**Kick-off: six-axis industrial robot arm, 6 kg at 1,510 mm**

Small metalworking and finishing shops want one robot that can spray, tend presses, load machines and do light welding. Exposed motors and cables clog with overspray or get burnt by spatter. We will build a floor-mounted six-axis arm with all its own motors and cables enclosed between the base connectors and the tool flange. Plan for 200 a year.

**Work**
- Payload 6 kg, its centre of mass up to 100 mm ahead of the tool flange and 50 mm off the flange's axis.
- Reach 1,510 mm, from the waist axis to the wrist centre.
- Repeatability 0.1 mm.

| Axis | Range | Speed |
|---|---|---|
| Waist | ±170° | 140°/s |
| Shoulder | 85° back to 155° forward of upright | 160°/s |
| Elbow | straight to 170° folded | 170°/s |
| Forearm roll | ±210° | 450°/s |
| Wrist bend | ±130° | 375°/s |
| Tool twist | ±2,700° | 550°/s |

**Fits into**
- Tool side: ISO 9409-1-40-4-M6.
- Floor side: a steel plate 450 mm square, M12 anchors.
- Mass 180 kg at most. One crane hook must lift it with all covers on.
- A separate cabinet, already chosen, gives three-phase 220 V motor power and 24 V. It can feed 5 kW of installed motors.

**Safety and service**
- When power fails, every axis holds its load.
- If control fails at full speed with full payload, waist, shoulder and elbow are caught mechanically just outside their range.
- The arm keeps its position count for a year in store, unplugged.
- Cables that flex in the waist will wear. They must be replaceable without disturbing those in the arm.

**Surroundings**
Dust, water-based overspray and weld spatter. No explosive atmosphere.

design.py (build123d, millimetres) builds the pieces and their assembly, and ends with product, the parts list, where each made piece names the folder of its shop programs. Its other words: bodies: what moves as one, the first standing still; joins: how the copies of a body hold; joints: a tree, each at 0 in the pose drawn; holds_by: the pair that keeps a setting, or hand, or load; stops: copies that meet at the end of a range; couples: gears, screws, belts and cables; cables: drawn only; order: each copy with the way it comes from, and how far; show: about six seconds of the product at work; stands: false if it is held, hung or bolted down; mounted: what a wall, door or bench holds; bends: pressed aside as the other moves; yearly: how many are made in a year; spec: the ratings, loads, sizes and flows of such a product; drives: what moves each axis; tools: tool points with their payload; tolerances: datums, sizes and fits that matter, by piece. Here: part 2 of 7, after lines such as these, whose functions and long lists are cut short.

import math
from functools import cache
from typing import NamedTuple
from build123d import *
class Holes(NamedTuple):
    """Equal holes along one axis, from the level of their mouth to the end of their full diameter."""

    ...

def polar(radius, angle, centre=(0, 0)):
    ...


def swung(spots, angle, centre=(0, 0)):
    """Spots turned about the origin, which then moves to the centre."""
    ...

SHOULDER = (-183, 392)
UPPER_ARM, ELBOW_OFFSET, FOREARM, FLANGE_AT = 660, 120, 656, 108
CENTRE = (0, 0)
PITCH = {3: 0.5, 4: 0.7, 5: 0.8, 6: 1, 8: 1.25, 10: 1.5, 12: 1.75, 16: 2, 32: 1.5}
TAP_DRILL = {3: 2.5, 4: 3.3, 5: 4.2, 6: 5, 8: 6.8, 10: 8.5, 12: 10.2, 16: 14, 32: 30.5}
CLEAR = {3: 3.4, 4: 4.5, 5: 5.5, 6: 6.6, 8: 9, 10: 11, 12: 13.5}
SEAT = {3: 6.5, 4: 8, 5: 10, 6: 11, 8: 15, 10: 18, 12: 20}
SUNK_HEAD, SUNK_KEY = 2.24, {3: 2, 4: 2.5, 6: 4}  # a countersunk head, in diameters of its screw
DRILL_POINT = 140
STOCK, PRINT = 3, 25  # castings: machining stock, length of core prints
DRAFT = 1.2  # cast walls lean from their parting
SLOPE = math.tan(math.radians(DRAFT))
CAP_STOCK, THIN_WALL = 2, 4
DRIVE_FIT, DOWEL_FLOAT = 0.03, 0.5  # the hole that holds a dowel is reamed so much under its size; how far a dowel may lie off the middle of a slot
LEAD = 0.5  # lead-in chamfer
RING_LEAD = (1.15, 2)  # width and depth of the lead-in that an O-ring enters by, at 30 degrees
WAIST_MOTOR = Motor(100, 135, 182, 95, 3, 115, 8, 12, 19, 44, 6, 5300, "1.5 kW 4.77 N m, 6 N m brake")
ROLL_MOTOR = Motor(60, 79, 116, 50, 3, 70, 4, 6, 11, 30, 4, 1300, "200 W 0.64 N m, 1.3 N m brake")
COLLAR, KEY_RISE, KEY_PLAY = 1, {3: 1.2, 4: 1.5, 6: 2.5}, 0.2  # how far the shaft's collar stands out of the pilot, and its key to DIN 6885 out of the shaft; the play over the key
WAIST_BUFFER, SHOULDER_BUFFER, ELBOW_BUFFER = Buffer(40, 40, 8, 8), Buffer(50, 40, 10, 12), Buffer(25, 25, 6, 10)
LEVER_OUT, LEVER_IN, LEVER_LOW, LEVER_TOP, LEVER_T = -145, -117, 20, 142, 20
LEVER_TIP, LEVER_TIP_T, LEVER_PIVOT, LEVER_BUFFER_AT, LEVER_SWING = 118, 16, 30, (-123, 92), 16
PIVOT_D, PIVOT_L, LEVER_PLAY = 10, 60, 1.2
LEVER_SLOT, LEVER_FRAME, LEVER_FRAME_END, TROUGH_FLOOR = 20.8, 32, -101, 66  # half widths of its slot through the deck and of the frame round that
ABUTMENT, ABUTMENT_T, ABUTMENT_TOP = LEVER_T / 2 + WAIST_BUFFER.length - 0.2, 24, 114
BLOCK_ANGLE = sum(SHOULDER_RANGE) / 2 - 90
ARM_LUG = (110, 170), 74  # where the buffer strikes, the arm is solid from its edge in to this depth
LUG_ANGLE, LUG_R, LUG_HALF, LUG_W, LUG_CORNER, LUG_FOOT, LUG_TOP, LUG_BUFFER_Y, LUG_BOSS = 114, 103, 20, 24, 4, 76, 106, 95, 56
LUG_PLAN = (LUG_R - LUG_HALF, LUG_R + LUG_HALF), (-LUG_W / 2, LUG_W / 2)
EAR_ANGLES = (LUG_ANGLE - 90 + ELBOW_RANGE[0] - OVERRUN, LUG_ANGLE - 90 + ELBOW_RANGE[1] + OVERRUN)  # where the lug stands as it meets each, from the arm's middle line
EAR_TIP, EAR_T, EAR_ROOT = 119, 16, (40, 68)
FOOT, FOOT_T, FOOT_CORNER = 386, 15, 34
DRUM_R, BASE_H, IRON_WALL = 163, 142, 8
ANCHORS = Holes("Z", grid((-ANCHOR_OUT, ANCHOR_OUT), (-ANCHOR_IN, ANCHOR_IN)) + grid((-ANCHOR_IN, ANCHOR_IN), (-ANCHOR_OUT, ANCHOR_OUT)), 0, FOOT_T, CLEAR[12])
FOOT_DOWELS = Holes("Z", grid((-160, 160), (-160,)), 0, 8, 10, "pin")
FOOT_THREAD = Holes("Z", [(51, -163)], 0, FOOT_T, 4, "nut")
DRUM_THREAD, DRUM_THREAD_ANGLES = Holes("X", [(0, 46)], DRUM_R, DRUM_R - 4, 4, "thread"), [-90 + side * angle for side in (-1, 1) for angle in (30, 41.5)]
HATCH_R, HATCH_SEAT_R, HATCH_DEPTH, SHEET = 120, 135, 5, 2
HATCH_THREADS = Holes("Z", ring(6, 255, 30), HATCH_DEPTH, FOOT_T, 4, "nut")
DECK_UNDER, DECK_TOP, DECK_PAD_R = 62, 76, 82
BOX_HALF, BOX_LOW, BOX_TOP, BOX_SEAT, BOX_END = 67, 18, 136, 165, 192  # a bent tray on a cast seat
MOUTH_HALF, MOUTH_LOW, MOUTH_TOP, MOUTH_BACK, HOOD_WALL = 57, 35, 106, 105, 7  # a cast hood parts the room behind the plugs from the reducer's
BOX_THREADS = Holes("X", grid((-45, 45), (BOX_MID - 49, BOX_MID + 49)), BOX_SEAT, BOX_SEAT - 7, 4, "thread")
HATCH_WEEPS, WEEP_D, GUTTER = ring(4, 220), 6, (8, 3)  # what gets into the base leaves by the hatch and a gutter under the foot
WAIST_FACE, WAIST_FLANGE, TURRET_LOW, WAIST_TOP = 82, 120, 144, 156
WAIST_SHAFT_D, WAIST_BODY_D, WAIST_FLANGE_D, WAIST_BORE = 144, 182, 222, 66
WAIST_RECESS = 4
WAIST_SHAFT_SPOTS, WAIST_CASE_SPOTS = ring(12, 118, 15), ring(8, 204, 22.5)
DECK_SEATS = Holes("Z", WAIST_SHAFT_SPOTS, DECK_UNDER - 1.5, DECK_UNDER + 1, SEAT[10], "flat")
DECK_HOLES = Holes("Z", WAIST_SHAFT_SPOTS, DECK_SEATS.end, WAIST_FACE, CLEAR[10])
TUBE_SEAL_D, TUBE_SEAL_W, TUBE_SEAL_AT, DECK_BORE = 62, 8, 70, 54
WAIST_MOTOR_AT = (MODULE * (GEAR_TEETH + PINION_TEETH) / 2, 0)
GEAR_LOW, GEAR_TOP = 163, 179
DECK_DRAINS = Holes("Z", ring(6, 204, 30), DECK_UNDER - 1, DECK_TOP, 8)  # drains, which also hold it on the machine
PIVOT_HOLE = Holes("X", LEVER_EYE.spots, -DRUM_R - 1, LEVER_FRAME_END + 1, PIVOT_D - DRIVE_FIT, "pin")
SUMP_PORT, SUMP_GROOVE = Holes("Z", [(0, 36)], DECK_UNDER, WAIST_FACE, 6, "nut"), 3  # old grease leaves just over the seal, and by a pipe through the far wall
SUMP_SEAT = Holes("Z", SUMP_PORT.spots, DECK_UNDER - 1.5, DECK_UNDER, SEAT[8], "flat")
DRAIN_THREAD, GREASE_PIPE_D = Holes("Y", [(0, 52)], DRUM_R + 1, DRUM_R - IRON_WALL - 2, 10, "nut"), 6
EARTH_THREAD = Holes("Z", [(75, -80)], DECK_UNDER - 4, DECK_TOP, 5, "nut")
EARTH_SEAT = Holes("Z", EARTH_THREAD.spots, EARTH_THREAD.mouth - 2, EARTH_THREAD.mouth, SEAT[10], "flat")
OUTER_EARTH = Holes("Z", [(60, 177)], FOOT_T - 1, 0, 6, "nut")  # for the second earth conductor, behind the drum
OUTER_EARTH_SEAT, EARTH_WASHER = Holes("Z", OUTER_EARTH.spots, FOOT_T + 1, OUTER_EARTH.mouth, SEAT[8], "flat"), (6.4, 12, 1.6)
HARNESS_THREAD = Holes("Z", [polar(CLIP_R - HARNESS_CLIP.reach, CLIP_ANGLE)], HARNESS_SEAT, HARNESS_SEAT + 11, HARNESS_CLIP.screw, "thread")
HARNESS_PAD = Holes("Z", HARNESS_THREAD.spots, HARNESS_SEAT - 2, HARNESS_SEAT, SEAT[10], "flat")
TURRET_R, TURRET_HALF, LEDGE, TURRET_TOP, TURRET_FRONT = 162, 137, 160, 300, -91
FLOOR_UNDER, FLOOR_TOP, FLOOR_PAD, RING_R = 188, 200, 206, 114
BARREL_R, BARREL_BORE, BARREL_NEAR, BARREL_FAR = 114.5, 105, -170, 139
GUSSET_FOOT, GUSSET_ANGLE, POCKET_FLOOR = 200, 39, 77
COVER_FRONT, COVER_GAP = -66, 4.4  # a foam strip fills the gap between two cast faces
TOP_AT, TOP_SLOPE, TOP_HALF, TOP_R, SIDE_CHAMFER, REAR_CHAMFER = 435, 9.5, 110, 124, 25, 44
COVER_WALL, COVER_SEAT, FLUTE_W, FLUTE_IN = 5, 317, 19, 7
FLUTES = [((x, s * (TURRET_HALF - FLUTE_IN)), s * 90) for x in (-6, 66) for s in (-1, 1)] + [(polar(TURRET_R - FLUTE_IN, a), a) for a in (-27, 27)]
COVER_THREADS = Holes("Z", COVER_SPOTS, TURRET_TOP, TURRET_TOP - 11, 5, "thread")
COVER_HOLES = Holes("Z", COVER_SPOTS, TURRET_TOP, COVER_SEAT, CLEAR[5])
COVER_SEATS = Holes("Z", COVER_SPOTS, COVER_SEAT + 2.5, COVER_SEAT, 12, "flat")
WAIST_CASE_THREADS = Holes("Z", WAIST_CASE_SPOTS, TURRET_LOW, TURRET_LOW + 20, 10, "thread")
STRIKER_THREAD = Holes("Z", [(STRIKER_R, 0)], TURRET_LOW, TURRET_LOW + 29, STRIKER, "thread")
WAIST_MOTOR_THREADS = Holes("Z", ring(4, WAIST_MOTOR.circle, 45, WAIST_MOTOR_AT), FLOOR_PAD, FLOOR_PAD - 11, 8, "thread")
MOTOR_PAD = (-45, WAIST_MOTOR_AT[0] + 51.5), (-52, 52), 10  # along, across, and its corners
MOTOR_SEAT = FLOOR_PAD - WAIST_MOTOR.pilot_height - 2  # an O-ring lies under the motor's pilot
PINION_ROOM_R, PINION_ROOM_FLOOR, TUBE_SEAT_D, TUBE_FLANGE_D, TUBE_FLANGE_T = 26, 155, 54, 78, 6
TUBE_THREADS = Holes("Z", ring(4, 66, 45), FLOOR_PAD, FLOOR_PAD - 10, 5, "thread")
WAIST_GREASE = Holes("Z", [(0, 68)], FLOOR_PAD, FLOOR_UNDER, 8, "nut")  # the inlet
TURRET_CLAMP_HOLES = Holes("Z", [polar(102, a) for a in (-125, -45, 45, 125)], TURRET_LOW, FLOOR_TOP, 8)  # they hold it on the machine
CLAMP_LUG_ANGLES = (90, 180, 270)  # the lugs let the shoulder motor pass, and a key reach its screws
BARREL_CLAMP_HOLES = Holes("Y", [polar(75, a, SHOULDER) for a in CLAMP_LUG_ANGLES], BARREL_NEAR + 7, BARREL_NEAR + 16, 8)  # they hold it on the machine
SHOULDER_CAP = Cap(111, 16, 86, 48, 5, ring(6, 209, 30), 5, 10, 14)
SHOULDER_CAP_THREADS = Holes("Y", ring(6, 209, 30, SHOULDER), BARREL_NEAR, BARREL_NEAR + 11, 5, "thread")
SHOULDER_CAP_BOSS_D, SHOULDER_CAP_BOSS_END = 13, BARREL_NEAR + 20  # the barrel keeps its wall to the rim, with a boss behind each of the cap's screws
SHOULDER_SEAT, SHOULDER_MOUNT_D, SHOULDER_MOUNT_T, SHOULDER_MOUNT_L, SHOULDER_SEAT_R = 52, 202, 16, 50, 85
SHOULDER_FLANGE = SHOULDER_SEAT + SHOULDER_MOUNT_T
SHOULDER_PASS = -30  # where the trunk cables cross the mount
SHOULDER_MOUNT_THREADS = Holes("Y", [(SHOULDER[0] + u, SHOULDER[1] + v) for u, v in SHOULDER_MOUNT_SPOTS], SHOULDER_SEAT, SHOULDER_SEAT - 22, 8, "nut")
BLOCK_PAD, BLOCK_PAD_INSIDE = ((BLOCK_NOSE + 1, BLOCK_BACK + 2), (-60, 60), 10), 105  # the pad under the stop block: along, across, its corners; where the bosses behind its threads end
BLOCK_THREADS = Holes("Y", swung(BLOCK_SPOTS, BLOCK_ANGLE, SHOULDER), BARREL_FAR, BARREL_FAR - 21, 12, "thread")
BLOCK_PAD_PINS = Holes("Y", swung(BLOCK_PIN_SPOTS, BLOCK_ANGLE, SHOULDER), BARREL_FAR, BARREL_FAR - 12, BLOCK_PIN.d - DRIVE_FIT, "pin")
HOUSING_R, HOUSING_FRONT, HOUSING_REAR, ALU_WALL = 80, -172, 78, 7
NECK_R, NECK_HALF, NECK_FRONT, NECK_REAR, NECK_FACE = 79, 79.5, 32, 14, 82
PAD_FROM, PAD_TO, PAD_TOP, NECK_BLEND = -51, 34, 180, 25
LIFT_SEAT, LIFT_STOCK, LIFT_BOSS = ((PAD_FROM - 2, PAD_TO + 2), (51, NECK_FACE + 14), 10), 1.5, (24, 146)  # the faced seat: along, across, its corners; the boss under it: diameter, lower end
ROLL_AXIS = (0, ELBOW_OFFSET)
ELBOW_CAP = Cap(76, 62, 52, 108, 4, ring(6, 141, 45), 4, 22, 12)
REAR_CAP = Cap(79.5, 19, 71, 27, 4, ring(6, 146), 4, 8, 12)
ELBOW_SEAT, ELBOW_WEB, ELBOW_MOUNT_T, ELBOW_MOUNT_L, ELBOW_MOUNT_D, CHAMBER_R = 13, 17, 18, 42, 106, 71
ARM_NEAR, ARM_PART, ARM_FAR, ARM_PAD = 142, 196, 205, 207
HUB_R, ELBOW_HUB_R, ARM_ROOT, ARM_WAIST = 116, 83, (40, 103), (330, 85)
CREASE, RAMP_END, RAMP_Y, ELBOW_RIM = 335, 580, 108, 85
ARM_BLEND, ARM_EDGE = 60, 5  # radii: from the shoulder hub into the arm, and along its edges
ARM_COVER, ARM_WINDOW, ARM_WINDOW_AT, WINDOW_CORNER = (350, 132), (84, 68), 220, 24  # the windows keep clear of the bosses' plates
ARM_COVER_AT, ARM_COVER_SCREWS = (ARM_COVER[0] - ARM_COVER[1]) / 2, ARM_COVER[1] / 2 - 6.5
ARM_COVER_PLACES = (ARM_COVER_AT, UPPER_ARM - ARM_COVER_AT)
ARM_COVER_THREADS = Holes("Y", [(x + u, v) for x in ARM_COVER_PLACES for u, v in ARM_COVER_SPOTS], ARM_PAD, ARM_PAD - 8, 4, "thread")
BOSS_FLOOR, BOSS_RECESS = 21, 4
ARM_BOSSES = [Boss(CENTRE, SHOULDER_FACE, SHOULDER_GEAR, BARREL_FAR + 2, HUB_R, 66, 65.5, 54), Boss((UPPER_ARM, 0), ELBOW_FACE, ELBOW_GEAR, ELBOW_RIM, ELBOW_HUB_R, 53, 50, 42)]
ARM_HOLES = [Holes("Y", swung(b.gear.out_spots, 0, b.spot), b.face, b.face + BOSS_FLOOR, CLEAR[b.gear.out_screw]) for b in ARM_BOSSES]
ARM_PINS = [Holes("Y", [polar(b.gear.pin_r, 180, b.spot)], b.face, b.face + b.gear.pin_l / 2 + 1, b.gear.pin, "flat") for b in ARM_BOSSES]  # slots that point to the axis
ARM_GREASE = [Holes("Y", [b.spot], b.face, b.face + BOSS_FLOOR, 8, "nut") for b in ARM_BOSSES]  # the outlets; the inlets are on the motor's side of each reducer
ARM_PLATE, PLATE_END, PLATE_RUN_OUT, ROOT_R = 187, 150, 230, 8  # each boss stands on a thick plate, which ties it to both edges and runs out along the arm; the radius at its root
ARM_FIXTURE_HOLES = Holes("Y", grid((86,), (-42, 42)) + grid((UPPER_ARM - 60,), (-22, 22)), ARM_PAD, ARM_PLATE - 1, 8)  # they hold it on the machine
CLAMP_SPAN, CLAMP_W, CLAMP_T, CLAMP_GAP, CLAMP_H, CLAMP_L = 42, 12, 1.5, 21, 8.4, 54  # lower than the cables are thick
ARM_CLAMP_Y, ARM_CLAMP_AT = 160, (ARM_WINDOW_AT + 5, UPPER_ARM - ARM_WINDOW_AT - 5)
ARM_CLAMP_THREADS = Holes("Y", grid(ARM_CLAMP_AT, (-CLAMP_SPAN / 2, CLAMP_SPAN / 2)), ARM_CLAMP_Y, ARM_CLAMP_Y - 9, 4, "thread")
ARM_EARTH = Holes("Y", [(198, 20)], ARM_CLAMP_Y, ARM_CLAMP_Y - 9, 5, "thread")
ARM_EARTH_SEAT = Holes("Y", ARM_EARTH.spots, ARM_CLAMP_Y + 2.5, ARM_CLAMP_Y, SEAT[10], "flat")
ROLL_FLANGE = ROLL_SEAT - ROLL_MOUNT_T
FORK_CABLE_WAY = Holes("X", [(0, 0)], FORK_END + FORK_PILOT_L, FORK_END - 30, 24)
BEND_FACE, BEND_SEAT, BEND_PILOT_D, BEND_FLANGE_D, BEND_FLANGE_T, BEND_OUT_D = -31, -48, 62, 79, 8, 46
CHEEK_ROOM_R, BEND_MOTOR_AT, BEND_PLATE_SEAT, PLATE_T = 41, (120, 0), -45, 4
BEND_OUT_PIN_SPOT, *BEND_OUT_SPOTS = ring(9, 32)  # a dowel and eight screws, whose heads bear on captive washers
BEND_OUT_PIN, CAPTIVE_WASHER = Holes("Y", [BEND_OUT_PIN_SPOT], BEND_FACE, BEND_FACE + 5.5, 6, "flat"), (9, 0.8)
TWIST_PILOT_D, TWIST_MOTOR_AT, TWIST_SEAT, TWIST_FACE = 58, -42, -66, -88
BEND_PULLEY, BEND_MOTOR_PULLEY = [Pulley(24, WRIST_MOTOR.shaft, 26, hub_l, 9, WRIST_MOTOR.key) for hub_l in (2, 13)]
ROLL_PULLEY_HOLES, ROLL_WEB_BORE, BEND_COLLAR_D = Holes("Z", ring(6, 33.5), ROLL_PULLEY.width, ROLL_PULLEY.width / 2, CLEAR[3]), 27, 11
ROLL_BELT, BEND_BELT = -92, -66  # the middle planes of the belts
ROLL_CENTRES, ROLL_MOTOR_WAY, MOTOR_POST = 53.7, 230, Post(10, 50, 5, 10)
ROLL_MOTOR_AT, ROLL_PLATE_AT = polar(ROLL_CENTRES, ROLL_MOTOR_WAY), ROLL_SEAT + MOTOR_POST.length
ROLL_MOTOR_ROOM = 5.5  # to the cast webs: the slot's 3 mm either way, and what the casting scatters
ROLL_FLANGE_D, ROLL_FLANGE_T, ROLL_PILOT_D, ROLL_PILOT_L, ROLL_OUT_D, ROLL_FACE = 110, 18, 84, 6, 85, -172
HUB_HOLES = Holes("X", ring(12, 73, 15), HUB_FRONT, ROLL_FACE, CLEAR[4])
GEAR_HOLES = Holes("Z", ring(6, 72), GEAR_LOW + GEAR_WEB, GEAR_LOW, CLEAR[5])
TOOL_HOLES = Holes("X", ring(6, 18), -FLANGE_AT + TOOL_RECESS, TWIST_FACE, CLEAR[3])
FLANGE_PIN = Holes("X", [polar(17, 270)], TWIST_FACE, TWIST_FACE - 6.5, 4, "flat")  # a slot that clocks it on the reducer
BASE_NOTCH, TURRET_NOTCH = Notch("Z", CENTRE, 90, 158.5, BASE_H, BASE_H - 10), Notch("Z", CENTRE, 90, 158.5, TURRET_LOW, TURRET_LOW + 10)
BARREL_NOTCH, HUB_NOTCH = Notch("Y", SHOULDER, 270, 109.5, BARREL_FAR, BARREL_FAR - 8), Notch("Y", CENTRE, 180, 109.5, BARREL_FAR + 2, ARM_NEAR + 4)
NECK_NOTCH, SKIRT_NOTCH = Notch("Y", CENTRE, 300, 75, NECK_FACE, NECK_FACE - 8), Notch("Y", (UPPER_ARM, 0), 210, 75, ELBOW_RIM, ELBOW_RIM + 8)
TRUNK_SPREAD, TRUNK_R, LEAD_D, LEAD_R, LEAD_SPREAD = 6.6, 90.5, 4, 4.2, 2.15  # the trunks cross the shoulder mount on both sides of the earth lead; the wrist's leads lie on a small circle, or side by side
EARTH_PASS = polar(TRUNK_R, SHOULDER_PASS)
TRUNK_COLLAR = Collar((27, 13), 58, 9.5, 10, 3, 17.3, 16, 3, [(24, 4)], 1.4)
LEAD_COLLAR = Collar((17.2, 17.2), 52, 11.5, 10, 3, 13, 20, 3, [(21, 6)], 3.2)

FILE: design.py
TRUNK_COLLAR_WAY, ROLL_COLLAR_WAY = SHOULDER_PASS + 90, ROLL_MOTOR_WAY + 90
TRUNK_COLLAR_THREADS = Holes("Y", swung([(s * u, -s * v) for u, v in TRUNK_COLLAR.spots for s in (1, -1)], TRUNK_COLLAR_WAY, EARTH_PASS), SHOULDER_FLANGE, SHOULDER_FLANGE - 8, TRUNK_COLLAR.screw, "thread")
LEAD_COLLAR_SPOTS = LEAD_COLLAR.spots + swung(LEAD_COLLAR.spots, 180)
ROLL_COLLAR_THREADS = Holes("Z", swung(LEAD_COLLAR_SPOTS, ROLL_COLLAR_WAY), PLATE_T, 0, LEAD_COLLAR.screw, "nut")
FORK_COLLAR_THREADS = Holes("X", LEAD_COLLAR_SPOTS, FORK_CABLE_WAY.mouth, FORK_CABLE_WAY.mouth - 8, LEAD_COLLAR.screw, "thread")

# ---- The shoulder's coil winds on to a smooth drum, which covers the reducer, its screws and the arm's boss
COIL_DRUM_R, COIL_SKIRT_R, COIL_DRUM_WALL, COIL_DRUM_CONE, COIL_DRUM_END = 71, 82.5, 2.2, (SHOULDER_FLANGE + 32, SHOULDER_FLANGE + 37.5), ARM_PLATE - 6  # each radius at its narrow end
COIL_DRUM_DRAFT, SHUT_OFF_DRAFT = 1, 3  # the barrel; the skirt and its notch, where the halves of the mould shut on each other
COIL_EAR_ANGLES, COIL_EAR_R, COIL_EAR_W, COIL_EAR_T = (45, 165, 255), 90, 12, 3
COIL_DRUM_THREADS = Holes("Y", [polar(COIL_EAR_R, angle) for angle in COIL_EAR_ANGLES], SHOULDER_FLANGE, SHOULDER_FLANGE - 9, 4, "thread")

# ---- Faces of the bought reducers, in their own frames
WAIST_SHAFT_THREADS = Holes("Z", WAIST_SHAFT_SPOTS, WAIST_FACE, WAIST_FACE + 20, 10, "flat")
SLEEVE_THREADS = Holes("Z", GEAR_HOLES.spots, GEAR_LOW, GEAR_LOW - 10, 5, "flat")
DECK_RING = 80
ROLL_LENGTH, BEND_LENGTH, TWIST_LENGTH = ROLL_FLANGE - ROLL_FACE, BEND_FACE - BEND_SEAT, TWIST_SEAT - TWIST_FACE
ROLL_OUT_THREADS = Holes("Z", HUB_HOLES.spots, ROLL_LENGTH, ROLL_LENGTH - 10, 4, "flat")
ROLL_IN_THREADS = Holes("Z", ROLL_PULLEY_HOLES.spots, ROLL_FLANGE - ROLL_BELT, ROLL_FLANGE - ROLL_BELT + 7, 3, "flat")
BEND_COLLAR = BEND_BELT + BEND_PULLEY.width / 2 - BEND_SEAT
BEND_SHAFT_END = BEND_COLLAR - BEND_PULLEY.width - BEND_PULLEY.hub_l + 0.5
BEND_IN_THREAD = Holes("Z", [CENTRE], BEND_SHAFT_END, BEND_SHAFT_END + 7.5, 3, "flat")
BEND_OUT_THREADS = Holes("Z", BEND_OUT_SPOTS, BEND_LENGTH, BEND_LENGTH - 8, 4, "flat")
BEND_OUT_PIN_HOLE = Holes("Z", BEND_OUT_PIN.spots, BEND_LENGTH, BEND_LENGTH - 7, BEND_OUT_PIN.d, "flat")  # H7
TWIST_OUT_THREADS = Holes("Z", TOOL_HOLES.spots, TWIST_LENGTH, TWIST_LENGTH - 7.5, 3, "flat")
TWIST_OUT_PIN = Holes("Z", [(y, -z) for y, z in FLANGE_PIN.spots], TWIST_LENGTH, TWIST_LENGTH - 6, FLANGE_PIN.d, "flat")  # H7


# ---------------------------------------------------------------- Features that many pieces share

WAY = {"X": Vector(1, 0, 0), "Y": Vector(0, 1, 0), "Z": Vector(0, 0, 1)}
CUT, KEEP = Mode.SUBTRACT, Mode.INTERSECT


def point(axis, spot, level):
    u, v = spot
    return Vector({"X": (level, u, v), "Y": (u, level, v), "Z": (u, v, level)}[axis])


def across(axis, level):
    """The sketch plane square to an axis; its x and y are the two other coordinates in their order."""
    return {"X": Plane.YZ.offset(level), "Y": Plane.XZ.offset(-level), "Z": Plane.XY.offset(level)}[axis]


def outline(*corners):
    """A polygon; a third number rounds that corner."""
    turn = sum(a[0] * b[1] - a[1] * b[0] for a, b in zip(corners, corners[1:] + corners[:1]))
    with BuildSketch() as shape:
        Polygon(*[c[:2] for c in (corners if turn > 0 else corners[::-1])], align=None)
        for u, v, radius in [c for c in corners if len(c) == 3]:
            fillet(shape.vertices().sort_by_distance((u, v, 0))[0], radius)
    return shape.sketch


def oblong(u0, u1, v0, v1, radius=0):
    with BuildSketch() as shape:
        with Locations(((u0 + u1) / 2, (v0 + v1) / 2)):
            RectangleRounded(u1 - u0, v1 - v0, radius) if radius else Rectangle(u1 - u0, v1 - v0)
    return shape.sketch


def disc(d):
    with BuildSketch() as shape:
        Circle(d / 2)
    return shape.sketch


def slot(start, end, width):
    with BuildSketch() as shape:
        SlotCenterPoint(((start[0] + end[0]) / 2, (start[1] + end[1]) / 2), end, width)
    return shape.sketch


def dowel_slot(pins, angle):
    """A slot as wide as its dowel, which only clocks the piece; a pilot or a second dowel centres it."""
    return slot(*[polar(side * DOWEL_FLOAT, angle, pins.spots[0]) for side in (-1, 1)], pins.d)


def swing(sketch, angle, centre=CENTRE):
    return Pos(*centre) * Rot(0, 0, angle) * sketch


def prism(axis, sketch, start, end, draft=0, mode=Mode.ADD):
    """Extrudes a sketch, or a list of them, from one level to another, narrowing by the draft."""
    plane, height = across(axis, start), abs(end - start)
    faces = [face for one in (sketch if isinstance(sketch, list) else [sketch]) for face in one.faces()]
    solids = [Solid.extrude_taper(face, (0, 0, height), draft) if draft else Solid.extrude(face, (0, 0, height)) for face in faces]
    backward = (end - start) * plane.z_dir.dot(WAY[axis]) < 0
    add([plane.location * (solid.mirror(Plane.XY) if backward else solid) for solid in solids], mode=mode)


def parted(axis, sketch, start, end, parting=0, mode=Mode.ADD):
    """A prism with draft both ways from the mould's parting."""
    with BuildPart() as halves:
        prism(axis, sketch, parting, start, DRAFT)
        prism(axis, sketch, parting, end, DRAFT)
    add(halves.part, mode=mode)


def revolved(axis, corners, spots):
    radial = WAY["Y" if axis == "X" else "X"]
    plane = Plane((0, 0, 0), x_dir=radial, z_dir=radial.cross(WAY[axis]))
    solid = Solid.revolve(plane * outline(*corners).face(), 360, Axis((0, 0, 0), WAY[axis]))
    return [Pos(point(axis, spot, 0)) * solid for spot in spots]


def spun(axis, corners, spots=((0, 0),), mode=Mode.ADD):
    """Revolves (radius, level) corners about the axis through each spot."""
    add(revolved(axis, corners, spots), mode=mode)


def rod(axis, radius, start, end, spots=((0, 0),), mode=Mode.ADD, draft=0):
    top = radius - abs(end - start) * math.tan(math.radians(draft))
    spun(axis, [(0, start), (radius, start), (top, end), (0, end)], spots, mode)


def seat(axis, d, mouth, floor, spot=(0, 0), lead=(LEAD, LEAD)):
    """A machined seat with its lead-in chamfer, given by width and depth."""
    way, r, (wide, deep) = math.copysign(1, floor - mouth), d / 2, lead
    spun(axis, [(0, mouth), (r + wide, mouth), (r, mouth + way * deep), (r, floor), (0, floor)], [spot], CUT)


def drilled_to(holes):
    """Where the drill's full diameter ends in a blind hole."""
    spare = 3 * PITCH[holes.d] if holes.kind == "thread" else 1
    return holes.end + math.copysign(spare, holes.end - holes.mouth)


def pilot_drill(holes):
    return {"thread": TAP_DRILL.get(holes.d), "nut": TAP_DRILL.get(holes.d), "pin": round(holes.d) - 0.2, "sunk": CLEAR.get(holes.d)}.get(holes.kind, holes.d)


def drill(*patterns, place=Location()):
    tools = []
    for holes in patterns:
        way, r = math.copysign(1, holes.end - holes.mouth), holes.d / 2
        if holes.kind in ("thread", "pin"):
            core, bottom = pilot_drill(holes) / 2, drilled_to(holes)
            tip = bottom + way * core / math.tan(math.radians(DRILL_POINT / 2))
            corners = [(0, holes.mouth), (r, holes.mouth), (r, holes.end), (core, holes.end), (core, bottom), (0, tip)]
        elif holes.kind == "sunk":
            core, head = pilot_drill(holes) / 2, SUNK_HEAD * r
            corners = [(0, holes.mouth), (head, holes.mouth), (core, holes.mouth + way * (head - core)), (core, holes.end), (0, holes.end)]
        else:
            end = holes.end + (0 if holes.kind == "flat" else way * 0.3)
            corners = [(0, holes.mouth), (r, holes.mouth), (r, end), (0, end)]
        tools += revolved(holes.axis, corners, holes.spots)
    add([place * tool for tool in tools], mode=CUT)


def notch(mark):
    prism(mark.axis, slot(*[polar(mark.floor + mark.width / 2 + out, mark.angle, mark.centre) for out in (0, 12)], mark.width), mark.mouth, mark.end, mode=CUT)


def keyway_top(shaft, key):
    return shaft / 2 + KEY_RISE[key] + KEY_PLAY


def keyway(shaft, key, start, end):
    """A keyway to DIN 6885 in a bore along z."""
    prism("Z", oblong(0, keyway_top(shaft, key), -key / 2, key / 2), start, end, mode=CUT)


def shaft_key(shaft, key, start, end):
    prism("Z", oblong(0, shaft / 2 + KEY_RISE[key], -key / 2 + 0.01, key / 2 - 0.01), start, end)


def face_off(axis, level, way, sketch=None):
    """Takes the stock off beyond a level, all over or within a sketch."""
    prism(axis, sketch or oblong(-900, 900, -900, 900), level, level + way * 40, mode=CUT)


# ---------------------------------------------------------------- Base


@cache
def base_skin():
    with BuildPart() as skin:
        half = FOOT / 2 + 0.3
        prism("Z", oblong(-half, half, -half, half, FOOT_CORNER), -STOCK, FOOT_T, 2)
        top = BASE_H + STOCK
        spun("Z", [(0, FOOT_T - 2), (DRUM_R + 6, FOOT_T - 2), (DRUM_R + 6, FOOT_T), (DRUM_R + 0.5, FOOT_T, 5), (DRUM_R + 0.5 - (top - FOOT_T) * SLOPE, top), (0, top)])
        prism("Z", oblong(100, BOX_SEAT + 5, -BOX_HALF - 2.5, BOX_HALF + 2.5, 3), FOOT_T - 1, BOX_TOP, DRAFT)
    return skin.part


def hood(wall, low):
    """The side view of the room behind the plugs, or of the hood over it; its front slopes under the reducer's screws."""
    back, top, slope = MOUTH_BACK - wall, MOUTH_TOP + wall, 15 + 0.6 * wall
    return outline((back, low), (back, top - slope, 4), (back + slope, top, 4), (BOX_SEAT + PRINT, top), (BOX_SEAT + PRINT, low))


@cache
def base_room():
    """The core: cable room, reducer room, the stop lever's berth, and the room behind the plugs under its hood."""
    inner, top = DRUM_R - IRON_WALL, BASE_H + STOCK
    pad = WAIST_FACE + WAIST_RECESS + STOCK
    with BuildPart() as room:
        spun("Z", [(0, -STOCK - PRINT), (HATCH_R - 2, -STOCK - PRINT), (HATCH_R, -STOCK), (HATCH_R, FOOT_T, 3), (inner, FOOT_T, 6), (inner - 1, DECK_UNDER - 1, 6), (DECK_BORE / 2 - STOCK, DECK_UNDER - 1),
                   (DECK_BORE / 2 - STOCK, WAIST_FACE + STOCK), (WAIST_SHAFT_D / 2 - STOCK - 4, WAIST_FACE + STOCK), (WAIST_SHAFT_D / 2 - STOCK, pad), (DECK_PAD_R, pad),
                   (DECK_PAD_R + 2, DECK_TOP, 4), (inner - 1, DECK_TOP, 6), (inner - 2.5, top), (inner - 5, top + PRINT), (0, top + PRINT)])
        rod("Z", 8, DECK_UNDER + 1, HARNESS_PAD.mouth, HARNESS_PAD.spots, CUT, 3)
        rod("Z", 8, DECK_UNDER + 1, EARTH_SEAT.mouth, EARTH_SEAT.spots, CUT, 3)
        berth = oblong(LEVER_OUT - LEVER_PLAY, LEVER_IN + LEVER_PLAY, -LEVER_SLOT, LEVER_SLOT)
        with BuildPart(mode=Mode.PRIVATE) as frame:
            prism("Z", oblong(-DRUM_R, LEVER_FRAME_END, -LEVER_FRAME, LEVER_FRAME, 6), FOOT_T - 3, DECK_UNDER)
            prism("Z", oblong(-DRUM_R, LEVER_FRAME_END + 6, -ABUTMENT - 6, ABUTMENT + 6, 6), TROUGH_FLOOR - 10, DECK_UNDER)
            for side in (-1, 1):
                face, back = side * ABUTMENT, side * (ABUTMENT + ABUTMENT_T)
                with BuildPart(mode=Mode.PRIVATE) as abutment:
                    prism("X", outline((face, DECK_TOP - 1), (face, ABUTMENT_TOP - 2), (face + 2 * side, ABUTMENT_TOP), (back - 10 * side, ABUTMENT_TOP, 3), (back, DECK_TOP - 1)), -DRUM_R, LEVER_BUFFER_AT[0] + WAIST_BUFFER.d / 2)
                add(abutment.part)
            prism("Z", berth, 0, DECK_TOP, mode=CUT)
        add(frame.part, mode=CUT)
        prism("Z", berth, DECK_UNDER - 2, DECK_TOP)
        prism("Z", oblong(LEVER_OUT - LEVER_PLAY, LEVER_FRAME_END + 1, -ABUTMENT, ABUTMENT), TROUGH_FLOOR, DECK_TOP + 1)
        prism("Y", hood(HOOD_WALL, DECK_TOP - 6), -MOUTH_HALF - HOOD_WALL, MOUTH_HALF + HOOD_WALL, mode=CUT)
        prism("Y", hood(0, MOUTH_LOW), -MOUTH_HALF, MOUTH_HALF)
    return room.part


def make_base():
    with BuildPart() as base:
        add(base_skin())
        add(base_room(), mode=CUT)
        face_off("Z", 0, -1)
        rod("Z", HATCH_SEAT_R, 0, HATCH_DEPTH, mode=CUT)
        face_off("Z", BASE_H, 1)
        face_off("X", BOX_SEAT, 1, oblong(-90, 90, BOX_LOW - 1, 200))
        rod("Z", DECK_PAD_R + 8, WAIST_FACE + WAIST_RECESS, WAIST_FACE + 12, mode=CUT)
        seat("Z", WAIST_SHAFT_D, WAIST_FACE + WAIST_RECESS, WAIST_FACE)
        seat("Z", TUBE_SEAL_D, WAIST_FACE, TUBE_SEAL_AT)
        rod("Z", DECK_BORE / 2, DECK_UNDER - 1, WAIST_FACE, mode=CUT)
        prism("Z", slot((0, DECK_BORE / 2), SUMP_PORT.spots[0], SUMP_PORT.d), WAIST_FACE, WAIST_FACE - SUMP_GROOVE, mode=CUT)
        prism("Z", slot((0, HATCH_R), (0, FOOT / 2 + 5), GUTTER[0]), 0, GUTTER[1], mode=CUT)
        notch(BASE_NOTCH)
        drill(ANCHORS, DECK_DRAINS, FOOT_DOWELS, HATCH_THREADS, DECK_SEATS, DECK_HOLES, EARTH_SEAT, EARTH_THREAD, HARNESS_PAD, HARNESS_THREAD, BOX_THREADS)
        drill(PIVOT_HOLE, SUMP_SEAT, SUMP_PORT, DRAIN_THREAD, OUTER_EARTH_SEAT, OUTER_EARTH, FOOT_THREAD)
        for angle in DRUM_THREAD_ANGLES:
            drill(DRUM_THREAD, place=Rot(0, 0, angle))
    return base.part


# ---------------------------------------------------------------- Turret and its covers


def on_gusset(x, lift=0):
    """A point on the sloping underside of the gusset, or a wall's thickness above it."""
    slope = math.radians(GUSSET_ANGLE)
    return x, GUSSET_FOOT + (TURRET_FRONT - x) * math.tan(slope) + lift / math.cos(slope)


def barrel(grow, near, far, mode=Mode.ADD):
    r = BARREL_R + grow
    spun("Y", [(0, near), (r + near * SLOPE, near), (r, 0), (r - far * SLOPE, far), (0, far)], [SHOULDER], mode)


def block_pad(grow=0):
    (start, end), (low, high), corner = BLOCK_PAD
    return swing(oblong(start - grow, end + grow, low - grow, high + grow, corner + grow), BLOCK_ANGLE, SHOULDER)


@cache
def turret_skin():
    low, top = TURRET_LOW - 2 - TURRET_R * SLOPE, TURRET_TOP + 2 + TURRET_HALF * SLOPE
    with BuildPart() as tub:
        rod("Z", TURRET_R, low - 1, SHOULDER[1] + 1)
        prism("Y", oblong(-200, 200, 0, 500), -TURRET_HALF, TURRET_HALF, mode=KEEP)
        spun("Z", [(0, low - 1), (TURRET_R, low - 1), (TURRET_R, LEDGE), (TURRET_R - 35, LEDGE + 20), (0, LEDGE + 20)])
        parted("Y", outline((-170, low), (170, low), (170, top), (COVER_FRONT - 1, top), (COVER_FRONT - 1, SHOULDER[1]), (-170, SHOULDER[1])), -170, 170, mode=KEEP)
    with BuildPart() as pocket:
        prism("Y", outline((*on_gusset(TURRET_FRONT - 2, 11), 4), (TURRET_FRONT - 2, 360), (-200, 360), on_gusset(-200, 11)), -TURRET_HALF - 1, -POCKET_FLOOR, 2)
        rod("Y", BARREL_R + 0.6, -POCKET_FLOOR + 1, -TURRET_HALF - 2, [SHOULDER], CUT, 2)
    with BuildPart() as skin:
        add(tub.part)
        parted("Y", outline(on_gusset(TURRET_FRONT + 12, -3), (TURRET_FRONT + 12, 350), (-215, 350), on_gusset(-215, -3)), -TURRET_HALF, TURRET_HALF)
        add([pocket.part, pocket.part.mirror(Plane.XZ)], mode=CUT)
        barrel(0, BARREL_NEAR - STOCK, BARREL_FAR + STOCK)
        prism("Y", block_pad(), POCKET_FLOOR - 7, BARREL_FAR + STOCK, DRAFT)
    return skin.part


def flat_sided(radius, half, front):
    """The turret's plan: a circle with two flats, cut off at the front."""
    with BuildSketch() as plan:
        Circle(radius)
        add(oblong(front, radius + 1, -half, half), mode=KEEP)
        fillet(plan.vertices(), 8)
    return plan.sketch


@cache
def turret_room():
    """The main core: the motor room, the gusset and the barrel, with prints at their three openings."""
    wall, near, far = IRON_WALL, BARREL_NEAR - STOCK, BARREL_FAR + STOCK
    with BuildPart() as room:
        prism("Z", flat_sided(TURRET_R - wall, TURRET_HALF - wall, TURRET_FRONT + wall), FLOOR_TOP, TURRET_TOP - 12)
        fillet(room.edges().filter_by(Plane.XY), 5)
        prism("Z", flat_sided(TURRET_R - wall - 1, TURRET_HALF - wall - 1, COVER_FRONT + 1), TURRET_TOP - 30, TURRET_TOP + 8 + PRINT)
        prism("Z", [flute(spot, angle, 17) for spot, angle in FLUTES], TURRET_TOP + 8 + PRINT, TURRET_TOP - 22, mode=CUT)
        rod("Y", 14, TURRET_HALF, BLOCK_PAD_INSIDE, BLOCK_THREADS.spots, CUT, 3)
        with BuildPart(mode=Mode.PRIVATE) as gusset:
            prism("Y", outline((-70, FLOOR_TOP), (-70, 285), (-120, 330), (-138, 330), (-138, FLOOR_TOP, 5)), -POCKET_FLOOR + wall, POCKET_FLOOR - wall)
            barrel(-1, -10, 100, CUT)
        add(gusset.part)
        prism("Y", oblong(-135, COVER_FRONT + PRINT, 270, 385, 10), -POCKET_FLOOR + wall + 4, SHOULDER_SEAT - 32)
        rough = SHOULDER_MOUNT_D / 2 - STOCK
        spun("Y", [(0, near - PRINT), (BARREL_BORE - 2, near - PRINT), (BARREL_BORE, near), (BARREL_BORE, SHOULDER_SEAT - 22, 5),
                   (SHOULDER_SEAT_R, SHOULDER_SEAT - 22, 3), (SHOULDER_SEAT_R, SHOULDER_SEAT + STOCK), (rough, SHOULDER_SEAT + STOCK), (rough, SHOULDER_FLANGE - 9),
                   (BARREL_BORE, SHOULDER_FLANGE - 2), (BARREL_BORE, far), (BARREL_BORE - 2, far + PRINT), (0, far + PRINT)], [SHOULDER])
        spun("Y", [(0, near), (SHOULDER_CAP_BOSS_D / 2, near), (SHOULDER_CAP_BOSS_D / 2, SHOULDER_CAP_BOSS_END, 4), (0, SHOULDER_CAP_BOSS_END)], SHOULDER_CAP_THREADS.spots, CUT)
        prism("Y", [flute(spot, angle, 16) for spot, angle in zip(BARREL_CLAMP_HOLES.spots, CLAMP_LUG_ANGLES)], BARREL_CLAMP_HOLES.mouth, BARREL_CLAMP_HOLES.end, mode=CUT)
        prism("Y", slot(polar(70, SHOULDER_PASS, SHOULDER), polar(89, SHOULDER_PASS, SHOULDER), 30), SHOULDER_SEAT - 42, SHOULDER_FLANGE + 4)
        prism("Y", swing(oblong(70, TRUNK_R + TRUNK_COLLAR.half + 3.5, -TRUNK_COLLAR.length / 2 - 4, TRUNK_COLLAR.length / 2 + 4, 8), SHOULDER_PASS, SHOULDER), SHOULDER_FLANGE - 3, SHOULDER_FLANGE + 18)  # room for the trunks' collar
        pad = FLOOR_PAD + STOCK
        prism("Z", oblong(-42, WAIST_MOTOR_AT[0] + 51, -51, 51, 12), FLOOR_TOP - 2, pad, 10, CUT)
        rod("Z", 11, FLOOR_TOP - 2, FLOOR_PAD, WAIST_GREASE.spots, CUT, 10)
    return room.part


@cache
def turret_underside():
    """The second core: the gear room and the groove round the reducer's ring."""
    low, inner = TURRET_LOW - 6, TURRET_R - IRON_WALL
    with BuildPart() as room:
        spun("Z", [(RING_R, low - 1), (inner, low - 1), (inner, FLOOR_UNDER), (RING_R, FLOOR_UNDER, 6)])
        prism("Y", oblong(-200, 200, 0, 300), -TURRET_HALF + IRON_WALL, TURRET_HALF - IRON_WALL, mode=KEEP)
        spun("Z", [(RING_R, low - 1), (inner, low - 1), (inner, LEDGE - 5), (RING_R + 4, LEDGE + 15), (RING_R, LEDGE + 15)])
        prism("Z", oblong(100, 170, -20, 20), low - 2, FLOOR_UNDER + 1, mode=CUT)
        rod("Z", PINION_ROOM_R + IRON_WALL, low - 2, FLOOR_UNDER + 1, [WAIST_MOTOR_AT], CUT)
        spun("Z", [(0, low - 1), (WAIST_BODY_D / 2 - STOCK, low - 1), (WAIST_BODY_D / 2 - STOCK, FLOOR_UNDER, 5), (TUBE_SEAT_D / 2 - STOCK, FLOOR_UNDER), (TUBE_SEAT_D / 2 - STOCK, FLOOR_PAD + STOCK), (0, FLOOR_PAD + STOCK)])
        spun("Z", [(0, PINION_ROOM_FLOOR), (PINION_ROOM_R, PINION_ROOM_FLOOR, 3), (PINION_ROOM_R, FLOOR_PAD + STOCK), (0, FLOOR_PAD + STOCK)], [WAIST_MOTOR_AT])
        rod("Z", inner, low - PRINT, low)
    return room.part

def make_turret():
    with BuildPart() as turret:
        add(turret_skin())
        add([turret_room(), turret_underside()], mode=CUT)
        face_off("Z", TURRET_LOW, -1)
        seat("Z", WAIST_BODY_D, TURRET_LOW, WAIST_TOP + 2, lead=RING_LEAD)
        prism("Z", oblong(COVER_FRONT, 200, -200, 200), TURRET_TOP, TURRET_TOP + 10, mode=CUT)
        prism("Z", oblong(*MOTOR_PAD[0], *MOTOR_PAD[1], MOTOR_PAD[2]), FLOOR_PAD, FLOOR_PAD + 4, mode=CUT)
        seat("Z", WAIST_MOTOR.pilot, FLOOR_PAD, MOTOR_SEAT, WAIST_MOTOR_AT)
        seat("Z", TUBE_SEAT_D, FLOOR_PAD, FLOOR_UNDER - 1, lead=RING_LEAD)
        face_off("Y", BARREL_NEAR, -1)
        face_off("Y", BARREL_FAR, 1, Pos(*SHOULDER) * disc(2 * BARREL_R + 4))
        face_off("Y", BARREL_FAR, 1, block_pad(1))
        rod("Y", SHOULDER_MOUNT_D / 2, SHOULDER_SEAT, SHOULDER_FLANGE + 2, [SHOULDER], CUT)
        notch(TURRET_NOTCH)
        notch(BARREL_NOTCH)
        drill(STRIKER_THREAD, BLOCK_THREADS, BLOCK_PAD_PINS)
        drill(WAIST_CASE_THREADS, COVER_THREADS, WAIST_MOTOR_THREADS, TUBE_THREADS, WAIST_GREASE, TURRET_CLAMP_HOLES, BARREL_CLAMP_HOLES, SHOULDER_CAP_THREADS, SHOULDER_MOUNT_THREADS)
    return turret.part


def cover_body(wall, low):
    """The faceted hood, or the room inside it."""
    top = Pos(0, 0, TOP_AT) * Rot(0, TOP_SLOPE, 0)
    rise = TURRET_TOP - low
    with BuildPart() as sides:
        half = TURRET_HALF - wall - (TOP_AT - SIDE_CHAMFER - TURRET_TOP) * SLOPE
        edge = [(half + 5, -200), (half + 5, -SIDE_CHAMFER - 6 - wall / 2), (TOP_HALF - wall / 2, -wall)]
        prism("X", outline(*edge, *[(-y, z) for y, z in edge[::-1]]), -160, 200)
        run = (TURRET_R - TOP_R) / REAR_CHAMFER
        with BuildPart(mode=Mode.PRIVATE) as crown:
            prism("Z", slot((-200, 0), (-5, 0), 2 * (TOP_R + 5 + 200 * run - 1.25 * wall)), -200, 5, math.degrees(math.atan(run)))
        add(crown.part, mode=KEEP)
    with BuildPart() as body:
        with BuildSketch(mode=Mode.PRIVATE) as plan:
            Circle(TURRET_R - wall + rise * SLOPE)
            add(oblong(-140, 0, -150, 150))
            add(oblong(-140, 170, -TURRET_HALF + wall - rise * SLOPE, TURRET_HALF - wall + rise * SLOPE), mode=KEEP)
        prism("Z", plan.sketch, low, TOP_AT + 40, DRAFT)
        add(top * sides.part, mode=KEEP)
        fillet(body.edges().filter_by(lambda e: e.bounding_box().min.Z > TURRET_TOP + 10 and e.bounding_box().max.X > -130), 8 - wall)
    return body.part


def flute(spot, angle, width):
    return slot(spot, polar(30, angle, spot), width)


def cover_mouth(gap=COVER_GAP):
    """What the barrel and the wall under it take of the hood."""
    with BuildPart() as mouth:
        barrel(gap, -TURRET_R, TURRET_R)
        parted("Y", oblong(-200, COVER_FRONT - 1 + gap, TURRET_TOP - 20, SHOULDER[1] + COVER_GAP), -TURRET_R, TURRET_R)
    return mouth.part


@cache
def turret_cover_skin():
    with BuildPart() as skin:
        add(cover_body(0, TURRET_TOP - STOCK))
        prism("Z", [flute(spot, angle, FLUTE_W + 2) for spot, angle in FLUTES], TOP_AT + 10, COVER_SEAT + 2, DRAFT, CUT)
    return skin.part


@cache
def turret_cover_room():
    """The core: the room under the hood, with a boss behind each flute."""
    low = TURRET_TOP - STOCK - PRINT
    with BuildPart() as room:
        add(cover_body(COVER_WALL, low))
        prism("Z", [flute(spot, angle, FLUTE_W + 2 * COVER_WALL + 5) for spot, angle in FLUTES], TOP_AT + 10, low - 1, DRAFT, CUT)
    return room.part


def make_turret_cover():
    with BuildPart() as cover:
        add(turret_cover_skin())
        add(turret_cover_room(), mode=CUT)
        add(cover_mouth(), mode=CUT)
        face_off("Z", TURRET_TOP, -1)
        drill(COVER_SEATS, COVER_HOLES)
    return cover.part


def cap_holes(cap):
    return Holes("Z", cap.spots, cap.seat + 2.5, cap.seat, SEAT[cap.screw], "flat"), Holes("Z", cap.spots, 0, cap.seat, CLEAR[cap.screw])


def cap_flutes(cap, width):
    return [flute(spot, math.degrees(math.atan2(spot[1], spot[0])), width) for spot in cap.spots]


def cap_skin(cap):
    with BuildPart() as skin:
        spun("Z", [(0, -CAP_STOCK), (cap.radius + CAP_STOCK * SLOPE, -CAP_STOCK), (cap.radius - cap.skirt * SLOPE, cap.skirt, 6), (cap.crown, cap.height, 5), (0, cap.height)])
        prism("Z", cap_flutes(cap, cap.flute + 2 * (cap.height - cap.seat) * SLOPE), cap.height + 1, cap.seat + 2, DRAFT, CUT)
    return skin.part


def cap_room(cap):
    """The core: the hollow of the cap, with a boss behind each flute."""
    rim, low = cap.radius - cap.skirt * SLOPE, -CAP_STOCK - PRINT
    bevel = math.atan2(rim - cap.crown, cap.height - cap.skirt)
    with BuildPart() as room:
        spun("Z", [(0, low), (cap.radius - cap.wall - 2, low), (cap.radius - cap.wall, -CAP_STOCK), (rim - cap.wall, cap.skirt - cap.wall * math.tan(bevel / 2), 3),
                   (cap.crown - cap.wall * math.tan(math.pi / 4 - bevel / 2), cap.height - cap.wall, 3), (0, cap.height - cap.wall)])
        prism("Z", cap_flutes(cap, cap.flute + 2 * cap.wall + 2 * cap.height * SLOPE), cap.height, low - 1, DRAFT, CUT)
    return room.part


def machined_cap(cap):
    with BuildPart() as part:
        add(cap_skin(cap))
        add(cap_room(cap), mode=CUT)
        face_off("Z", 0, -1)
        drill(*cap_holes(cap))
    return part.part


def make_shoulder_cap():
    return machined_cap(SHOULDER_CAP)


def make_elbow_cap():
    return machined_cap(ELBOW_CAP)


def make_rear_cover():
    return machined_cap(REAR_CAP)


# ---------------------------------------------------------------- Upper arm


def arm_plan(wall):
    """The side view: two hubs, and edges that sweep in from the shoulder."""
    edge = [(x, z - wall) for x, z in (ARM_ROOT, ARM_WAIST, (UPPER_ARM, ELBOW_HUB_R))]
    lower = [(x, -z) for x, z in edge]
    with BuildSketch() as plan:
        with BuildLine():
            Spline(*lower)
            ThreePointArc(lower[-1], (UPPER_ARM + ELBOW_HUB_R - wall, 0), edge[-1])
            Spline(*edge[::-1])
            Line(edge[0], lower[0])
        make_face()
        Circle(HUB_R - wall)
        fillet(plan.vertices().filter_by(lambda v: 0 < v.X < 100), ARM_BLEND + wall)
    return plan.sketch


def arm_profile(wall, *outer_face):
    """The edge view: the inner face ramps in from a crease toward the elbow."""
    return outline((-150, ARM_NEAR + wall), (CREASE, ARM_NEAR + wall), (RAMP_END, RAMP_Y + wall), (UPPER_ARM + 100, RAMP_Y + wall), *outer_face)


def clamp_pads(width):
    return [slot((x, -CLAMP_SPAN / 2), (x, CLAMP_SPAN / 2), width) for x in ARM_CLAMP_AT]


def ear(angle, side):
    """A stop ear of the elbow hub; the draft brings its face back to the buffer's."""
    lean = (ARM_PART - LUG_BUFFER_Y) * SLOPE
    face, tip = LUG_W / 2 + ELBOW_BUFFER.length - lean, EAR_TIP + lean
    corners = [(EAR_ROOT[0], face), (tip, face, 4), (tip, face + EAR_T + 2 * lean, 8), EAR_ROOT]
    return swing(outline(*[(u, side * v, *radius) for u, v, *radius in corners]), angle, (UPPER_ARM, 0))


@cache
def upper_arm_skin():
    with BuildPart() as skin:
        parted("Y", arm_plan(0), RAMP_Y - 5, ARM_FAR + 5, ARM_PART)
        prism("Z", arm_profile(0, (UPPER_ARM + 100, ARM_FAR), (-150, ARM_FAR)), -150, 150, mode=KEEP)
        flanks = [f for f in skin.faces() if abs(f.normal_at().Y) > 0.9]
        fillet([e for f in flanks for e in f.edges() if e.geom_type != GeomType.LINE], ARM_EDGE)
        rod("Y", HUB_R - 3, ARM_NEAR + 6, BARREL_FAR + 2 - STOCK, draft=DRAFT)
        rod("Y", ELBOW_HUB_R - 2.5, RAMP_Y + 8, ELBOW_RIM - STOCK, [(UPPER_ARM, 0)], draft=DRAFT)
        prism("Y", [ear(angle, side) for angle, side in zip(EAR_ANGLES, (-1, 1))], ARM_PART, ELBOW_RIM + 1, DRAFT)
        prism("Y", [slot((x - ARM_COVER_AT, 0), (x + ARM_COVER_AT, 0), ARM_COVER[1] + 4) for x in ARM_COVER_PLACES], ARM_FAR - 1, ARM_PAD + STOCK, 10)
        for boss in ARM_BOSSES:
            rod("Y", boss.outer, boss.rim + 10, boss.face - BOSS_RECESS - STOCK, [boss.spot])
    return skin.part


@cache
def upper_arm_room():
    """The core: the hollow of the arm, the cable rooms round both bosses, and their prints."""
    with BuildPart() as room:
        prism("Y", arm_plan(ALU_WALL + 1), RAMP_Y, ARM_FAR)
        roof = [(PLATE_RUN_OUT, ARM_FAR - ALU_WALL), (PLATE_END, ARM_PLATE)]
        prism("Z", arm_profile(ALU_WALL, (UPPER_ARM + 100, ARM_PLATE), *[(UPPER_ARM - x, y) for x, y in roof[::-1]], *roof, (-150, ARM_PLATE)), -150, 150, mode=KEEP)
        flanks = [f for f in room.faces() if abs(f.normal_at().Y) > 0.9]
        fillet([e for f in flanks for e in f.edges() if e.geom_type != GeomType.LINE], 5)
        for (spot, face, gear, _, _, outer, neck, _), radius in zip(ARM_BOSSES, (BARREL_BORE, CHAMBER_R)):
            rim = face - BOSS_RECESS - STOCK
            rod("Y", radius + 0.5, ARM_NEAR + 12, rim - PRINT, [spot], draft=0.3)
            spun("Y", [(0, face - STOCK), (gear.shaft_d / 2 - STOCK - 4, face - STOCK), (gear.shaft_d / 2 - STOCK, rim), (outer, rim), (neck, face + BOSS_FLOOR), (neck, ARM_PLATE, ROOT_R),
                       (neck + ROOT_R + 2, ARM_PLATE), (neck + ROOT_R + 2, ARM_FAR), (0, ARM_FAR)], [spot], CUT)
        rod("Y", 8, ARM_FAR, ARM_PAD - 14, ARM_COVER_THREADS.spots, CUT, 10)
        prism("Y", [oblong(*ARM_LUG[0], *sorted((side * ARM_LUG[1], side * HUB_R)), 8) for side in (-1, 1)], ARM_NEAR, ARM_FAR, mode=CUT)
        prism("Y", clamp_pads(18), RAMP_Y, ARM_CLAMP_Y + 2, 2, CUT)
        rod("Y", 8.5, ARM_NEAR, ARM_CLAMP_Y + 2, ARM_EARTH.spots, CUT, 2)
        windows = [oblong(x - ARM_WINDOW[0] / 2, x + ARM_WINDOW[0] / 2, -ARM_WINDOW[1] / 2, ARM_WINDOW[1] / 2, WINDOW_CORNER) for x in (ARM_WINDOW_AT, UPPER_ARM - ARM_WINDOW_AT)]
        prism("Y", windows, ARM_PLATE, ARM_PAD + STOCK + PRINT, 2)
    return room.part


@cache
def upper_arm_wells():
    """The cores of the two screw wells."""
    with BuildPart() as wells:
        for spot, face, *_, inner in ARM_BOSSES:
            top = ARM_PAD + STOCK
            spun("Y", [(0, face + BOSS_FLOOR + CAP_STOCK), (inner, face + BOSS_FLOOR + CAP_STOCK, 2), (inner, top), (inner - 2, top + PRINT), (0, top + PRINT)], [spot])
    return wells.part


def make_upper_arm():
    with BuildPart() as arm:
        add(upper_arm_skin())
        add([upper_arm_room(), upper_arm_wells()], mode=CUT)
        face_off("Y", ARM_PAD, 1)
        for spot, face, gear, rim, hub, outer, _, inner in ARM_BOSSES:
            spun("Y", [(outer + 2, rim), (hub + 2, rim), (hub + 2, face - 20), (0, face - 20), (0, face - BOSS_RECESS), (outer + 2, face - BOSS_RECESS)], [spot], CUT)
            seat("Y", gear.shaft_d, face - BOSS_RECESS, face, spot)
            rod("Y", inner - 1, face + BOSS_FLOOR, face + BOSS_FLOOR + 4, [spot], CUT)
        prism("Y", clamp_pads(18), ARM_CLAMP_Y, ARM_CLAMP_Y + 3, mode=CUT)
        notch(HUB_NOTCH)
        notch(SKIRT_NOTCH)
        for pin in ARM_PINS:
            prism("Y", dowel_slot(pin, 0), pin.mouth, pin.end, mode=CUT)
        drill(*ARM_HOLES, *ARM_GREASE, ARM_COVER_THREADS, ARM_CLAMP_THREADS, ARM_EARTH_SEAT, ARM_EARTH, ARM_FIXTURE_HOLES)
    return arm.part


# ---------------------------------------------------------------- Elbow housing


def neck_plan(radius):
    """The neck's side view: round the elbow axis, and up into the forearm's cylinder."""
    front, rear = polar(radius, 180 + NECK_FRONT), polar(radius, NECK_REAR)
    rise = lambda start, angle: (start[0] - (ELBOW_OFFSET - start[1]) * math.tan(math.radians(angle)), ELBOW_OFFSET)
    with BuildSketch() as plan:
        with BuildLine():
            ThreePointArc(front, (0, -radius), rear)
            Polyline(rear, rise(rear, NECK_REAR), rise(front, NECK_FRONT), front)
        make_face()
    return plan.sketch


def lug_plan(grow=0):
    (start, end), (low, high) = LUG_PLAN
    return oblong(start - grow, end + grow, low - grow, high + grow, LUG_CORNER + grow)


def neck_blend():
    """The far half of the blend between the neck's front and the forearm's cylinder."""
    front = Pos(point("Y", polar(NECK_R, 180 + NECK_FRONT), 0)) * Rot(0, -NECK_FRONT, 0) * Rot(0, 0, -DRAFT)
    with BuildPart() as blend:
        rod("X", HOUSING_R, 2 * HOUSING_FRONT, 0, [ROLL_AXIS])
        with Locations(front):
            Box(30, 4 * HOUSING_R, 10 * HOUSING_R, align=(Align.MIN, Align.CENTER, Align.CENTER))
        fillet(blend.edges().filter_by(GeomType.ELLIPSE).group_by(lambda e: abs(round((front.inverse() * Pos(e @ 0.5)).position.X)))[0], NECK_BLEND)
        prism("Y", oblong(HOUSING_FRONT - 4, -80, 0, ELBOW_OFFSET), 0, NECK_HALF, DRAFT, KEEP)
    return blend.part


@cache
def elbow_housing_skin():
    with BuildPart() as skin:
        rod("X", HOUSING_R, HOUSING_FRONT - 10, HOUSING_REAR + 10, [ROLL_AXIS])
        parted("Y", oblong(HOUSING_FRONT - 4, HOUSING_REAR + 4, 0, 240), -90, 90, mode=KEEP)
        parted("Y", neck_plan(NECK_R), -NECK_HALF, NECK_HALF)
        blend = neck_blend()
        add([blend, blend.mirror(Plane.XZ)])
        for side in (-1, 1):
            rod("Y", NECK_R - 2.2, side * (NECK_HALF - 2), side * (NECK_FACE + STOCK), draft=DRAFT)
        prism("Y", oblong(PAD_FROM, PAD_TO, 74, PAD_TOP + 1 + LIFT_STOCK, 6), 30, NECK_FACE + STOCK, DRAFT)
        prism("Y", swing(lug_plan(6), LUG_ANGLE), 65, NECK_FACE + STOCK, DRAFT)
    return skin.part


def roll_motor_berth(cut):
    """The room that the webs leave round the roll motor's flange, or round its body."""
    with BuildSketch() as berth:
        add(swing(motor_plan(ROLL_MOTOR, cut), 0, swung([ROLL_MOTOR_AT], 0, ROLL_AXIS)[0]))
        offset(amount=ROLL_MOTOR_ROOM)
    return berth.sketch
